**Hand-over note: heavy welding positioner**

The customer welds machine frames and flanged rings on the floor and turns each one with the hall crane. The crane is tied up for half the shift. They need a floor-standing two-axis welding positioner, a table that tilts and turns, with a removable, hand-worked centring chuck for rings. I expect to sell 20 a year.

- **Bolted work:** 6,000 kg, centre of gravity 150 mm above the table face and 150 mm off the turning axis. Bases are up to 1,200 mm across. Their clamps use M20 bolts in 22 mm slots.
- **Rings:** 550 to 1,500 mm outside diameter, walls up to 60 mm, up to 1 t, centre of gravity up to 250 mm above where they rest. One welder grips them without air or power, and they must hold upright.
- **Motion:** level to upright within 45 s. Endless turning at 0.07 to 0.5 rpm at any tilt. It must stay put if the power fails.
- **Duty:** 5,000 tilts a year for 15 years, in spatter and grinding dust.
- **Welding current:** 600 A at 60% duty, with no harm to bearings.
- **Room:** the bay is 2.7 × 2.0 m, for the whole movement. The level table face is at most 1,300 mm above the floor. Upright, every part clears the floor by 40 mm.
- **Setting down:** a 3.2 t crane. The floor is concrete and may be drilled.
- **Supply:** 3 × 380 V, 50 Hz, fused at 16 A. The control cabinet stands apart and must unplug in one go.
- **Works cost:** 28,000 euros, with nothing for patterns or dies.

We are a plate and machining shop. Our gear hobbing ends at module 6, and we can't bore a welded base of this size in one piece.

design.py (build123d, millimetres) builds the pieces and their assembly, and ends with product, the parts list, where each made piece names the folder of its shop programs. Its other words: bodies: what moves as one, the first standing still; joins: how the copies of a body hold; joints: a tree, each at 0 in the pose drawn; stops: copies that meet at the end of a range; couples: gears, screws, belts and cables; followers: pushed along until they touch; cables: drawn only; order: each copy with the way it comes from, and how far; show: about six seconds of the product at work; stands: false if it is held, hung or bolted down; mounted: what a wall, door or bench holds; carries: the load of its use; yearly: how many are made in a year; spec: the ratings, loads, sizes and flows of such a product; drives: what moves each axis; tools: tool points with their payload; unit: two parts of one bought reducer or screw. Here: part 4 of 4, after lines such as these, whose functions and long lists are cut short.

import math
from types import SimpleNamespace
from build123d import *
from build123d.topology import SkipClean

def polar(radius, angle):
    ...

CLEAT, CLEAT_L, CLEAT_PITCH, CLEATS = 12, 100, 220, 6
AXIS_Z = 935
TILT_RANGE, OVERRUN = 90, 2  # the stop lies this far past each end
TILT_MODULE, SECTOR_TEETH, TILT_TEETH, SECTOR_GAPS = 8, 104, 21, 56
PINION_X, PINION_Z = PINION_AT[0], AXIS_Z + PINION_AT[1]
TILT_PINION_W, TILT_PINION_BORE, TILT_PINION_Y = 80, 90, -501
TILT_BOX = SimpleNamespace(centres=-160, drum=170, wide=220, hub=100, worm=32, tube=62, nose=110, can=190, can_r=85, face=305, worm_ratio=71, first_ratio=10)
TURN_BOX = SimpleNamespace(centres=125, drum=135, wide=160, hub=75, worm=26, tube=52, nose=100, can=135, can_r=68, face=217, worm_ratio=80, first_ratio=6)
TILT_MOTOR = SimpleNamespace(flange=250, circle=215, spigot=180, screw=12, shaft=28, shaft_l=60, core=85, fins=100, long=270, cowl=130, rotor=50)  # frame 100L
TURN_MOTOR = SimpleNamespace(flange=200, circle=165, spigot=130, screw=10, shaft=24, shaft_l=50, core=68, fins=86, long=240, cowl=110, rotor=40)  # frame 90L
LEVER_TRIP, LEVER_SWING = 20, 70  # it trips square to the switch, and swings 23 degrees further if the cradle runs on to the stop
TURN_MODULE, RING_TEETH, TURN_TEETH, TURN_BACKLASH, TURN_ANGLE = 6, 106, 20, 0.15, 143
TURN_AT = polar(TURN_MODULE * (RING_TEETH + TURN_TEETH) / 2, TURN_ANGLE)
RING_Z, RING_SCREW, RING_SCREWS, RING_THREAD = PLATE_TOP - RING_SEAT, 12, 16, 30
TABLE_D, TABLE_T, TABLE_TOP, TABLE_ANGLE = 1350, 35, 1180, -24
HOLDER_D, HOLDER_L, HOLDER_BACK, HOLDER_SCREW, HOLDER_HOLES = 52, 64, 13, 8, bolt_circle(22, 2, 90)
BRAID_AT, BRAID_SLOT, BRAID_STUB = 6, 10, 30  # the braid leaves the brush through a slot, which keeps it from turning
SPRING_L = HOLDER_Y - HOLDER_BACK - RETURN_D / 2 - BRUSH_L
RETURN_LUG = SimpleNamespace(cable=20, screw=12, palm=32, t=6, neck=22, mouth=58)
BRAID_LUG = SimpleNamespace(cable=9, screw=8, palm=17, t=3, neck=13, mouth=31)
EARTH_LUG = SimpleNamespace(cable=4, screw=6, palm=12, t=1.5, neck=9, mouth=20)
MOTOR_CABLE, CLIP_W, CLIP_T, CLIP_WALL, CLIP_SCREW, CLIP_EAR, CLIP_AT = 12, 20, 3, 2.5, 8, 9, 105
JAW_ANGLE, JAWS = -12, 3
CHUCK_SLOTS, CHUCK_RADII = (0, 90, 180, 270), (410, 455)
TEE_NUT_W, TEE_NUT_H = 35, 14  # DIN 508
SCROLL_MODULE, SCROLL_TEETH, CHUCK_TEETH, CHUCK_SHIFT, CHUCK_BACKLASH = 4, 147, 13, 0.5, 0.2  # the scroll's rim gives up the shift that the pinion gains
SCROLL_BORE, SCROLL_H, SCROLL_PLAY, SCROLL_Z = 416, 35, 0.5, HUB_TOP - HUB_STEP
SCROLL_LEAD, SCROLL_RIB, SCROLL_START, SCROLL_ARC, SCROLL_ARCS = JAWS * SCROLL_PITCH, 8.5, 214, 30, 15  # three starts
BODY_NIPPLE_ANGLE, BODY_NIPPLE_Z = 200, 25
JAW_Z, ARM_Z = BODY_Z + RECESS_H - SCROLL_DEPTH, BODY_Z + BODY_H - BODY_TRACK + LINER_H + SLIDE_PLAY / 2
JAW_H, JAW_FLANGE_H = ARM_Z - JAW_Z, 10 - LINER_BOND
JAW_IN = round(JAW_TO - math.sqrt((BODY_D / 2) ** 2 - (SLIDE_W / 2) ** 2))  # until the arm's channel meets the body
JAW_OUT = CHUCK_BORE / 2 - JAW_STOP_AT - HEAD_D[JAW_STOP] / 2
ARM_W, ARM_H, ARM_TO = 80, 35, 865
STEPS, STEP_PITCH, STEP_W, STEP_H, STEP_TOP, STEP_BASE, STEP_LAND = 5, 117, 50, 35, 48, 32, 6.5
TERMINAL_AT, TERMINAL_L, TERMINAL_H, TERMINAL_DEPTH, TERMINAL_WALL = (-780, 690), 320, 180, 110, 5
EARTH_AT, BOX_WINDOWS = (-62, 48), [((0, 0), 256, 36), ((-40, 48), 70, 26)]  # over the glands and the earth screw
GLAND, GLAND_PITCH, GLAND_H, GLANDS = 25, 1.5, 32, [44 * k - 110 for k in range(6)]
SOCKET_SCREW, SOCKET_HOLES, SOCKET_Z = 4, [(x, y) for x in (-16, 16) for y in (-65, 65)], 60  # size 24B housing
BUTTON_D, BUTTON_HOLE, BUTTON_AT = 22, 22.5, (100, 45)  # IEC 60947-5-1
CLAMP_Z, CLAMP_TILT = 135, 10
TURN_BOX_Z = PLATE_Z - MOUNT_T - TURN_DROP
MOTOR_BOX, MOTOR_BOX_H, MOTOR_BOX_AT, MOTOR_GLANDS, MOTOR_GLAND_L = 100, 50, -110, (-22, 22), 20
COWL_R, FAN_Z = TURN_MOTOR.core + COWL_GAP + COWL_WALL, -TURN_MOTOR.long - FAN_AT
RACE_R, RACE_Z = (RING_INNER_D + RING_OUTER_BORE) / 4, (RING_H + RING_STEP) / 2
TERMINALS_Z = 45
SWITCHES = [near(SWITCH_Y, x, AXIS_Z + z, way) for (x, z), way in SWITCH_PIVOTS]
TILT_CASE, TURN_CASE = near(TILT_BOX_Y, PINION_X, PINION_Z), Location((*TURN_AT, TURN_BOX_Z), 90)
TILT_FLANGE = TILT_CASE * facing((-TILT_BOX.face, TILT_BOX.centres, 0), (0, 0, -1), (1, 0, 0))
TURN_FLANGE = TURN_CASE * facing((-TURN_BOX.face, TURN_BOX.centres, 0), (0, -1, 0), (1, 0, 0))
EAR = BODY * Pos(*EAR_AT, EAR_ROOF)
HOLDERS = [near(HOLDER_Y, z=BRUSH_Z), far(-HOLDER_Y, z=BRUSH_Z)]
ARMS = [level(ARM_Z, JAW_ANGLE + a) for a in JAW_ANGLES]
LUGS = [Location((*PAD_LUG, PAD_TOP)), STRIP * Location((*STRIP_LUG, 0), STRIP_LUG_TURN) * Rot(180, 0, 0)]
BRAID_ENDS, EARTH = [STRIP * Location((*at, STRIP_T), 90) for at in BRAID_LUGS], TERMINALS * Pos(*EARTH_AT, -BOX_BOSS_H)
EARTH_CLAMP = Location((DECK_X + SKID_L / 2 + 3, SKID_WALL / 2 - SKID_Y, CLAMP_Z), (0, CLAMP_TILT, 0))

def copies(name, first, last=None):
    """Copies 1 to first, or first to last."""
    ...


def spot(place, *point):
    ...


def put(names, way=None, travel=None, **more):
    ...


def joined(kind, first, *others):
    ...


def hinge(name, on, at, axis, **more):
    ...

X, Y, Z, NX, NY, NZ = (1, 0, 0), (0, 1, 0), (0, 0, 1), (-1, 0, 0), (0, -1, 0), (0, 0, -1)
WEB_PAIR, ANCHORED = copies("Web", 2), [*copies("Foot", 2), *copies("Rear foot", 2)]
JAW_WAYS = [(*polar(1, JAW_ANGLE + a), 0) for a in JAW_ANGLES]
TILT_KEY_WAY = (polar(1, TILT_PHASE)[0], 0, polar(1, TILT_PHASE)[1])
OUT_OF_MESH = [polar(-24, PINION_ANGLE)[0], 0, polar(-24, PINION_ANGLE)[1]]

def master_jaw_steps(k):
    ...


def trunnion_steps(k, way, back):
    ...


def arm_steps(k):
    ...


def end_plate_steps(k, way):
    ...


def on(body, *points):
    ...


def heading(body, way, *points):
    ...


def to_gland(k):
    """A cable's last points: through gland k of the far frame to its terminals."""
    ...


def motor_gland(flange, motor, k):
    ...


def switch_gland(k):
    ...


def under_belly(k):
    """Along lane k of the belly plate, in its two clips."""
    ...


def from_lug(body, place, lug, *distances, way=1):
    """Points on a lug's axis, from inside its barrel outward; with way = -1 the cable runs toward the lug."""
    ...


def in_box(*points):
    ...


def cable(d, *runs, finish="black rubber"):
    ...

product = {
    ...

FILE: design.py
    # Welds are MAG: fillets of 0.7 of the thinner plate, 8 at most, and the floor plate's plugs. The tilt pinion is shrunk on hot, and both its bearings go on at the press, with the shaft's other end on the anvil.
    # Each side plate is welded to its boss and rib and bored lying flat; the frame is welded up afterwards.
    # Screws are class 10.9 or better, set with medium threadlocker; lugs and the earth clamp bear on bare metal.
    # The table screws are tightened to 90 Nm. The trunnion screws and the pinion bolt only retain, and take 80 Nm; the end plates' screws take 30 Nm.
    "joins": [
        *joined("weld", "Skid channel-1", "Skid channel-3", "Rear foot-1", "Foot-1"), *joined("weld", "Skid channel-2", "Skid channel-4", "Rear foot-2", "Foot-2"),
        *joined("weld", "Skid channel-3", *copies("Deck cleat", CLEATS)), *joined("weld", "Skid channel-4", *copies("Deck cleat", CLEATS + 1, 2 * CLEATS)),
        *joined("weld", "Deck-1", "Skid channel-3", "Skid channel-4", "Floor plate-1", "Near frame-1", "Far frame-1", "Front tie-1", "Rear wall-1", "Stop block-1", *copies("Deck cleat", 2 * CLEATS)),
        *joined("weld", "Near frame-1", "Frame rib-1", "Trunnion boss-1", "Front tie-1", "Rear wall-1", "Cross wall-1"),
        *joined("weld", "Far frame-1", "Frame rib-2", "Trunnion boss-2", "Front tie-1", "Rear wall-1", "Switch hood-1"),
        *joined("weld", "Floor plate-1", "Cross wall-1", "Reducer pad-1"), *joined("weld", "Stop block-1", "Cross wall-1", "Stop tie-1"), *joined("weld", "Near frame-1", "Stop tie-1"),
        *joined("weld", "Cradle plate-1", *copies("Edge bar", 2), "Near cheek-1", "Far cheek-1", *WEB_PAIR, *copies("Limit cam", 2), "Gear guard-1"),
        *joined("weld", "Belly plate-1", "Near cheek-1", *WEB_PAIR, *copies("Brush post", 2)),
        *joined("weld", "Near cheek-1", *WEB_PAIR), *joined("weld", "Far cheek-1", *WEB_PAIR), *joined("weld", "Pinion guard-1", "Guard lid-1", *copies("Guard tab", 2)),
        *joined("weld", "Hoop-1", *copies("Spoke", 3)),
        *[[f"Jaw arm-{k // STEPS + 1}", f"Jaw block-{k + 1}", "weld"] for k in range(JAWS * STEPS)],
        *[[f"{piece}-{k + 1}", f"Slide liner-{4 * k + n}", "glue"] for k in range(JAWS) for piece, pair in (("Master jaw", (1, 2)), ("Jaw arm", (3, 4))) for n in pair],
        *joined("press", "Pinion shaft-1", "Tilt pinion-1", *copies("Bearing inner ring", 2)),
        *joined("press", "Sector-1", *copies("Sector dowel", 2)), *joined("press", "Chuck body-1", "Chuck bush-1"),
        *[[f"Master jaw-{k // 2 + 1}", f"Arm dowel-{k + 1}", "press"] for k in range(2 * JAWS)],
        *joined("press", "Rotation pinion-1", "Hub bearing inner ring-1"),
        *joined("press", "Tilt rotor-1", "Tilt sun-1"), *joined("press", "Rotation rotor-1", "Rotation sun-1"),  # keyed sleeves with a push fit
        *joined("clamp", "Skid channel-3", "Earth clamp-1"),
    ],
    "joints": [
        hinge("tilt", "base", (0, 0, AXIS_Z), Y, range=[0, TILT_RANGE]),
        hinge("rotation", "tilt", (0, 0, RING_Z + RACE_Z), Z),
        hinge("tilt pinion", "base", (PINION_X, TILT_PINION_Y, PINION_Z), Y),
        hinge("tilt worm", "base", spot(TILT_CASE, 0, TILT_BOX.centres, 0), X),
        hinge("tilt rotor", "base", spot(TILT_FLANGE, 0, 0, 0), X),
        hinge("rotation pinion", "tilt", (*TURN_AT, TURN_BOX_Z), Z),
        hinge("rotation worm", "tilt", spot(TURN_CASE, 0, TURN_BOX.centres, 0), Y),
        hinge("rotation rotor", "tilt", spot(TURN_FLANGE, 0, 0, 0), Y),
        hinge("handwheel", "rotation", (0, 0, SCROLL_Z), Z, range=[-JAW_OUT * 360 / SCROLL_LEAD, JAW_IN * 360 / SCROLL_LEAD], holds_by=["Scroll-1", "Master jaw-1"]),
        *[{"name": f"jaw {k + 1}", "type": "slide", "on": "rotation", "moves": f"jaw {k + 1}", "at": spot(ARMS[k], SCROLL_START, 0, -JAW_H / 2), "axis": list(way), "range": [-JAW_IN, JAW_OUT]}
          for k, way in enumerate(JAW_WAYS)],
        hinge("chuck pinion", "rotation", spot(EAR, 0, 0, 0), Z),
        hinge("level switch", "base", spot(SWITCHES[0], 0, 0, 0), Y, range=[-LEVER_TRIP, LEVER_SWING - LEVER_TRIP]),
        hinge("upright switch", "base", spot(SWITCHES[1], 0, 0, 0), NY, range=[0, LEVER_SWING]),
    ],
    "stops": [{"joint": "jaw 1", "at": -JAW_IN, "between": ["Arm channel-1", "Chuck body-1"]}, {"joint": "jaw 1", "at": JAW_OUT, "between": ["Jaw stop screw-1", "Chuck body-1"]}],
    "couples": [
        {"follows": "tilt pinion", "drive": "tilt", "ratio": -SECTOR_TEETH / TILT_TEETH, "between": ["Tilt pinion-1", "Sector-1"]},
        {"follows": "tilt worm", "drive": "tilt pinion", "ratio": TILT_BOX.worm_ratio, "between": ["Tilt worm-1", "Tilt worm wheel-1"], "unit": True},
        {"follows": "tilt rotor", "drive": "tilt worm", "ratio": TILT_BOX.first_ratio, "between": ["Tilt sun-1", "Tilt worm-1"], "unit": True},
        {"follows": "rotation pinion", "drive": "rotation", "ratio": -RING_TEETH / TURN_TEETH, "between": ["Rotation pinion-1", "Slewing gear-1"]},
        {"follows": "rotation worm", "drive": "rotation pinion", "ratio": TURN_BOX.worm_ratio, "between": ["Rotation worm-1", "Rotation worm wheel-1"], "unit": True},
        {"follows": "rotation rotor", "drive": "rotation worm", "ratio": TURN_BOX.first_ratio, "between": ["Rotation sun-1", "Rotation worm-1"], "unit": True},
        {"follows": "chuck pinion", "drive": "handwheel", "ratio": -SCROLL_TEETH / CHUCK_TEETH, "between": ["Chuck pinion-1", "Scroll-1"]},
        *[{"follows": f"jaw {k}", "drive": "handwheel", "ratio": -SCROLL_LEAD / 360, "between": [f"Master jaw-{k}", "Scroll-1"]} for k in (1, 2, 3)],
    ],
    "followers": [{"joint": "level switch", "between": ["Switch lever-1", "Limit cam-1"], "toward": -1}, {"joint": "upright switch", "between": ["Switch lever-2", "Limit cam-2"], "toward": -1}],
    "drives": [
        # 6 t, 150 off the axis and 150 over the face, ask 27.2 kNm of the tilt and 9.5 of the rotation, with their bearings' friction.
        # Taller work goes by the load chart, which keeps that moment: 4.4 t at 300 over the face, 3.2 t at 500.
        # The tilt runs at 0.4 rpm through 3516:1 while its button is held, and its inverter limits it to the peak; its open teeth are rated for 100,000 strokes at full load.
        # The table turns at 0.55 rpm at 50 Hz through 2544:1, and its worm holds it.
        {"joint": "tilt", "by": ["Tilt stator-1", "Tilt rotor-1"], "rated": 28000, "peak": 42000, "speed": 2.4, "brake": True},
        {"joint": "rotation", "by": ["Rotation stator-1", "Rotation rotor-1"], "rated": 10000, "peak": 15000, "speed": 3.3, "brake": False},
    ],
    "tools": [{"on": "Table-1", "at": [0, 0, ARM_Z + ARM_H], "payload_kg": 6000}],
    # The cabinet stands apart, and feeds everything through the socket (24 poles of 16 A, and earth).
    # 3 x 380 V 50 Hz, fused at 16 A: a 4 kW inverter, limited to 150% torque, to the tilt motor (6.9 A, screened 4 x 2.5 mm2), and a 2.2 kW inverter to the rotation motor (3.7 A, screened 4 x 1.5 mm2).
    # 380 V behind a 2 A breaker: the brake's rectifier, switched on its DC side by the tilt inverter's relay (0.2 A), and the fan (0.1 A); 1.5 mm2 each.
    # 24 V 2 A from the control transformer: each limit switch blocks its own direction at the inverter (3 x 1.5 mm2); two more cores in each motor's cable carry its thermal protector.
    # The stop button's two contacts and the protectors drop the main contactor, which cuts both drives and lets the brake close.
    # Protective earth runs from the socket to a screw of its own in the frame, and in each motor's and switch's cable.
    # The welding return, 600 A at 60% in 150 mm2, runs from the table through spindle, brushes, braids and strip to the frame, and leaves by the earth clamp.
    # The table is insulated from the slewing ring, so the brushes are its only way. The cable, bolted at both ends, also bonds the cradle to the earthed frame.
    "cables": [
        cable(14, heading("base", Y, motor_gland(TILT_FLANGE, TILT_MOTOR, 0)), on("base", (-740, 150, 490), (-860, 330, 640)), to_gland(0)),  # tilt motor
        cable(10, heading("base", Y, motor_gland(TILT_FLANGE, TILT_MOTOR, 1)), on("base", (-696, 150, 490), (-816, 330, 640)), to_gland(1)),  # brake
        cable(MOTOR_CABLE, heading("tilt", X, motor_gland(TURN_FLANGE, TURN_MOTOR, 0)), on("tilt", (-240, -112, 765), (-140, -50, 820)), under_belly(0),
              on("tilt", (-100, 300, 846), (-80, 340, 820)), on("base", (-90, 350, 740), (-290, 410, 450), (-440, 420, 380), (-700, 360, 520), (-795, 390, 670)), to_gland(2)),  # rotation motor
        cable(MOTOR_CABLE, heading("tilt", X, spot(TURN_FLANGE, COWL_R + MOTOR_GLAND_L, 0, FAN_Z)), on("tilt", (-200, -275, 840), (-100, -205, 838), (-74, -90, 847)), under_belly(1),
              on("tilt", (-58, 320, 846), (-10, 380, 825)), on("base", (-20, 395, 740), (-90, 400, 650), (-200, 400, 610), (-480, 370, 560), (-740, 400, 665)), to_gland(3)),  # fan
        cable(10, heading("base", NX, switch_gland(1)), on("base", (-420, 478, 500), (-650, 420, 590), (-708, 435, 675)), to_gland(4)),  # upright switch
        cable(10, heading("base", NZ, switch_gland(0)), on("base", (-465, 475, 650), (-590, 425, 645), (-660, 440, 682)), to_gland(5)),  # level switch
        *[cable(4, in_box((-x, 0, TERMINALS_Z + 8), (-x, -22, TERMINALS_Z + 8), (14 - x, -38 - 2 * k, TERMINALS_Z + 5 + 4.5 * k), (132, -38 - 2 * k, TERMINALS_Z + 5 + 4.5 * k),
                          (TERMINAL_L / 2 - 16, -38 - 2 * k, TERMINALS_Z + 5 + 4.5 * k))) for k, x in enumerate(GLANDS)],  # each cable's terminals to the socket
        cable(4, in_box((*BUTTON_AT, TERMINAL_DEPTH + TERMINAL_WALL - 35), (BUTTON_AT[0] + 4, BUTTON_AT[1], SOCKET_Z + 6), (BUTTON_AT[0] + 20, BUTTON_AT[1], SOCKET_Z),
                        (TERMINAL_L / 2 - 16, BUTTON_AT[1], SOCKET_Z))),  # stop button to the socket
        cable(EARTH_LUG.cable, from_lug("base", EARTH, EARTH_LUG), in_box((-15, EARTH_AT[1], 16), (60, 42, 34), (122, 32, 52), (TERMINAL_L / 2 - 16, 30, SOCKET_Z - 4)),
              finish="#9bb52c plastic"),  # protective earth
        *[cable(BRAID_LUG.cable, heading("tilt", NX, spot(holder, -BRAID_STUB, 0, HOLDER_BACK + SPRING_L + BRAID_AT)), heading("tilt", NZ, spot(end, BRAID_LUG.mouth + 32, 0, 34)),
                from_lug("tilt", end, BRAID_LUG, way=-1), finish="copper") for holder, end in zip(HOLDERS, BRAID_ENDS)],  # each brush's braid
        cable(RETURN_LUG.cable, from_lug("tilt", LUGS[1], RETURN_LUG, CLIP_AT + CLIP_W / 2), on("tilt", (8, 86, 622), (-22, 112, 550)),
              on("base", (-100, 174, 405), (-118, 245, 285), (-118, 315, 238), (-125, 380, 275), (-165, 385, 340), (-225, 340, 345), (-238, 265, 305), (-252, 185, 270)),
              from_lug("base", LUGS[0], RETURN_LUG, CLIP_AT + CLIP_W / 2, way=-1), finish="#7a6250 rubber"),  # welding return
        cable(16, heading("base", (*polar(1, CLAMP_TILT)[:1], 0, -polar(1, CLAMP_TILT)[1]), spot(EARTH_CLAMP, 105, -15, 0)),
              on("base", (100, -654, 85), (150, -646, 28), (210, -640, 9), (290, -635, 8), (510, -580, 8), (700, -540, 8))),  # lead to the welding set
    ],
    "order": [
        put(copies("Skid channel", 2)), put(copies("Rear foot", 2), NX, 120), put(copies("Foot", 2), X, 120), put(copies("Skid channel", 3, 4), Z, 100), put("Deck-1", Z, 100), put(copies("Deck cleat", 2 * CLEATS), Z, 60),
        put("Floor plate-1", Z, 60), put("Reducer pad-1", Z, 60),
        {"group": "near side", "steps": [put("Near frame-1"), put("Frame rib-1", NY, 60), put("Trunnion boss-1", NY, 100)]}, put("@near side", Z, 100),
        {"group": "far side", "steps": [put("Far frame-1"), put("Frame rib-2", Y, 60), put("Trunnion boss-2", Y, 100), put("Switch hood-1", NY, 80)]},
        put("@far side", Z, 100), put("Front tie-1", X, 200), put("Rear wall-1", NX, 150), put("Cross wall-1", Z, 800), put("Stop block-1", Z, 800), put("Stop tie-1", Z, 800),
        {"group": "pinion shaft", "steps": [
            put("Pinion shaft-1"), put("Tilt pinion key-1", TILT_KEY_WAY, 40), put("Tilt pinion-1", NY, 140), put(["Bearing inner ring-2", "Bearing outer ring-2"], Y, 500),
            put("Pinion housing-1", NY, 80), put(["Bearing inner ring-1", "Bearing outer ring-1"], NY, 60), *end_plate_steps(1, NY)]},
        put("@pinion shaft", path=[[0, 45, 0], [600, 0, 0]]),
        put(copies("Housing screw", 12), NY, 70), put("Pinion cap-1", NY, 40), put(copies("Pinion cap screw", 4), NY, 50),
        put("Bearing block-1", Y, 500), put(copies("Shim", 3), Y, 80), put(copies("Block screw", 3), NX, 80),
        put("Nip guard-1", (1, 0, -1), 40), put(copies("Guard screw", 2), NZ, 30), put("Nip lid-1", Y, 200), put(copies("Guard screw", 3, 4), Z, 30), put("Tilt reducer key-1", TILT_KEY_WAY, 400),
        put(["Tilt reducer-1", "Tilt worm wheel-1", "Tilt worm-1", "Tilt sun-1"], path=[[0, 300, 0], [0, 0, 900]]),
        *[put([f"Shim-{k}", f"Shim-{k + 2}"], path=[[0, y, 0], [0, 0, 100], [600, 0, 0]]) for k, y in ((4, -60), (5, 60))], put(copies("Tilt reducer screw", 4), Z, 70),
        put(["Tilt stator-1", "Tilt rotor-1", "Tilt brake-1"], path=[[-80, 0, 0], [0, 0, 900]]), put(copies("Tilt motor screw", 4), path=[[-450, 0, 0], [0, 0, 800]]),
        put(["Cable lug-1", "Return cable clip-1"], Z, 50), put(["Return screw-1", "Clip bolt-5"], Z, 50),
        put(copies("Switch pad", 2), NY, 30), put(copies("Setting washer", 4), NY, 30), put(copies("Setting screw", 4), NY, 40),
        put(["Limit switch-1", "Switch lever-1"], NY, 80), put(["Limit switch-2", "Switch lever-2"], NY, 120), put(copies("Switch screw", 4), NY, 70), put(copies("Gland", 6), NY, 40),

        {"group": "cradle", "steps": [
            put("Cradle plate-1"), put(["Near cheek-1", "Far cheek-1"], NZ, 60), put(WEB_PAIR, NZ, 360), put("Belly plate-1", NZ, 240), put(copies("Brush post", 2), NZ, 60), put(copies("Edge bar", 2), Z, 60),
            put(copies("Limit cam", 2), Y, 70), put("Gear guard-1", Z, 140), put("Grease nipple-1", NZ, 30), put(copies("Motor cable clip", 4), NZ, 30), put(copies("Clip bolt", 4), NZ, 30),
            put(copies("Shim", 8, 15), NY, 100), put("Sector-1", NY, 80), put(copies("Sector screw", 8), Y, 80), put(copies("Sector dowel", 2), Y, 70),
            {"group": "rotation drive", "steps": [
                put(["Rotation reducer-1", "Rotation worm wheel-1", "Rotation worm-1", "Rotation sun-1"]), put("Reducer mount-1", Z, 160), put(copies("Rotation reducer screw", 4), Z, 70),
                put(["Rotation stator-1", "Rotation rotor-1"], NY, 80), put(copies("Rotation motor screw", 4), NY, 300), put("Rotation fan-1", NY, 40), put("Fan screw-1", X, 30), put("Fan screw-2", NX, 30),
                put("Rotation key-1", (*polar(1, TURN_ANGLE + 180), 0), 20),
                {"group": "hub", "steps": [put("Rotation pinion-1"), put(["Hub bearing inner ring-1", "Hub bearing outer ring-1"], NZ, 60)]}, put("@hub", Z, 140), put("End washer-1", Z, 30), put("Pinion bolt-1", Z, 60)]},
            put(["Slewing race-1", "Slewing gear-1"], Z, 130), put(copies("Race screw", RING_SCREWS), Z, 110), put("Insulating ring-1", Z, 60), put("Adapter ring-1", Z, 80),
            put("@rotation drive", NZ, 350), put(copies("Mount screw", 4), NZ, 60),
            {"group": "cover", "steps": [put("Pinion guard-1"), put("Guard lid-1", Z, 30), put(copies("Guard tab", 2), NZ, 20), put("Grease nipple-2", (*polar(1, TURN_ANGLE), 0), 30)]},
            put("@cover", Z, 140), put(copies("Tab screw", 2), Z, 130),
            {"group": "table", "steps": [put("Table-1"), put("Spindle-1", NZ, 40), put(copies("Spindle screw", 4), Z, 70)]}, put("@table", Z, 480),
            put(copies("Insulating bush", RING_SCREWS), Z, 50), put(copies("Table washer", RING_SCREWS), Z, 40), put(copies("Table screw", RING_SCREWS), Z, 120),
            put("Return ring-1", NZ, 80), *end_plate_steps(2, NZ),
            {"group": "strip", "steps": [put("Return strip-1"), put(["Cable lug-2", "Return cable clip-2"], NZ, 30), put(copies("Braid lug", 2), Z, 30),
                                         put(["Lug bolt-1", *copies("Strip bolt", 3)], NZ, 40), put(["Lug nut-1", *copies("Strip nut", 3)], Z, 30)]},
            *[step for k, way in ((1, NY), (2, Y)) for step in (
                {"group": f"brush {k}", "steps": [put(f"Brush holder-{k}"), put(f"Brush spring-{k}", way, 70), put(f"Brush-{k}", way, 50)]}, put(f"@brush {k}", NZ, 90))],
            put("@strip", NZ, 120), put(copies("Holder screw", 2), Y, 45), put(copies("Holder screw", 3, 4), NY, 45)]},
        put("@cradle", path=[OUT_OF_MESH, [0, 0, 700]]),
        *trunnion_steps(1, NY, Y), put("End washer-2", NY, 30), *trunnion_steps(2, Y, NY), put("Trunnion nut-1", NY, 50),
        put("Trunnion cap-1", NY, 30), put("Trunnion cap-2", Y, 30), put(copies("Trunnion cap screw", 4), NY, 40), put(copies("Trunnion cap screw", 5, 8), Y, 40),
        put("Chuck base-1", Z, 60), put("Chuck hub-1", Z, 60),
        *[put(copies("T-slot nut", 2 * k + 1, 2 * k + 2), path=[[*polar(115, TABLE_ANGLE + a), 0], [0, 0, -TEE_NUT_H - 0.5], [*polar(300, TABLE_ANGLE + a), 0]]) for k, a in enumerate(CHUCK_SLOTS)],
        put(copies("Chuck washer", 8), Z, 40), put(copies("Chuck bolt", 8), Z, 90),
        {"group": "handwheel", "steps": [put("Hoop-1"), put(copies("Spoke", 3), Z, 40), put("Scroll-1", Z, 40), put(copies("Spoke screw", 6), NZ, 40)]}, put("@handwheel", Z, 80),
        {"group": "chuck body", "steps": [
            put("Chuck body-1"), put("Chuck bush-1", Z, 50), put("Chuck pinion-1", NZ, 100), put("Circlip-1", Z, 40), put("Grease nipple-3", (*polar(1, JAW_ANGLE + BODY_NIPPLE_ANGLE), 0), 30),
            *[step for k in (1, 2, 3) for step in master_jaw_steps(k)], put(copies("Jaw stop screw", JAWS), NZ, 40)]}, put("@chuck body", Z, 80),
        put(copies("Body screw", 12), Z, 140), *[step for k in (1, 2, 3) for step in arm_steps(k)],
        put("Earth lug-1", Y, 20), put("Earth screw-1", Y, 30), put("Box gasket-1", Y, 30),
        put(["Terminal box-1", "Terminal strip-1"], Y, 60), put(copies("Terminal box screw", 4), Y, 130), put("Socket-1", NX, 50), put(copies("Socket screw", 4), NX, 40),
        {"group": "lid", "steps": [put("Terminal lid-1"), put("Stop button-1", Y, 50), put("Button nut-1", NY, 50)]}, put("@lid", Y, 60), put(copies("Terminal box screw", 5, 8), Y, 30),
        put(copies("Anchor", 4), Z, 80), put(copies("Anchor washer", 4), Z, 60), put(copies("Anchor nut", 4), Z, 60), put("Earth clamp-1", X, 120),
    ],
    "show": [{"move": {"handwheel": 360}, "seconds": 1.2}, {"move": {"tilt": 45, "rotation": 90}, "seconds": 1.4}, {"move": {"tilt": 90, "rotation": 180}, "seconds": 1.4},
             {"move": {"rotation": 360}, "seconds": 1.5, "steady": True}, {"move": {"tilt": 0}, "seconds": 1.5}],
    "carries": [{"on": ["Table-1"], "newtons": 58900}, {"on": copies("Jaw arm", JAWS), "newtons": 9800}],
    "stands": False,
    "mounted": [*ANCHORED, *copies("Anchor", 4)],
    "spec": {"grams": 2760000, "volts": 380, "watts": 4500,
             "loads": [{"joint": "tilt", "newton_metres": 28000}, {"joint": "rotation", "newton_metres": 10000}],
             "work": [{"drive": "handwheel", "by": "arm", "out": "jaw 1", "travel": JAW_IN + JAW_OUT, "newtons": 1800},  # on each jaw, from two hands
                      {"drive": "chuck pinion", "by": "arm", "out": "jaw 1", "newtons": 16000, "rated": 300000}]},  # with a 750 mm spanner
}
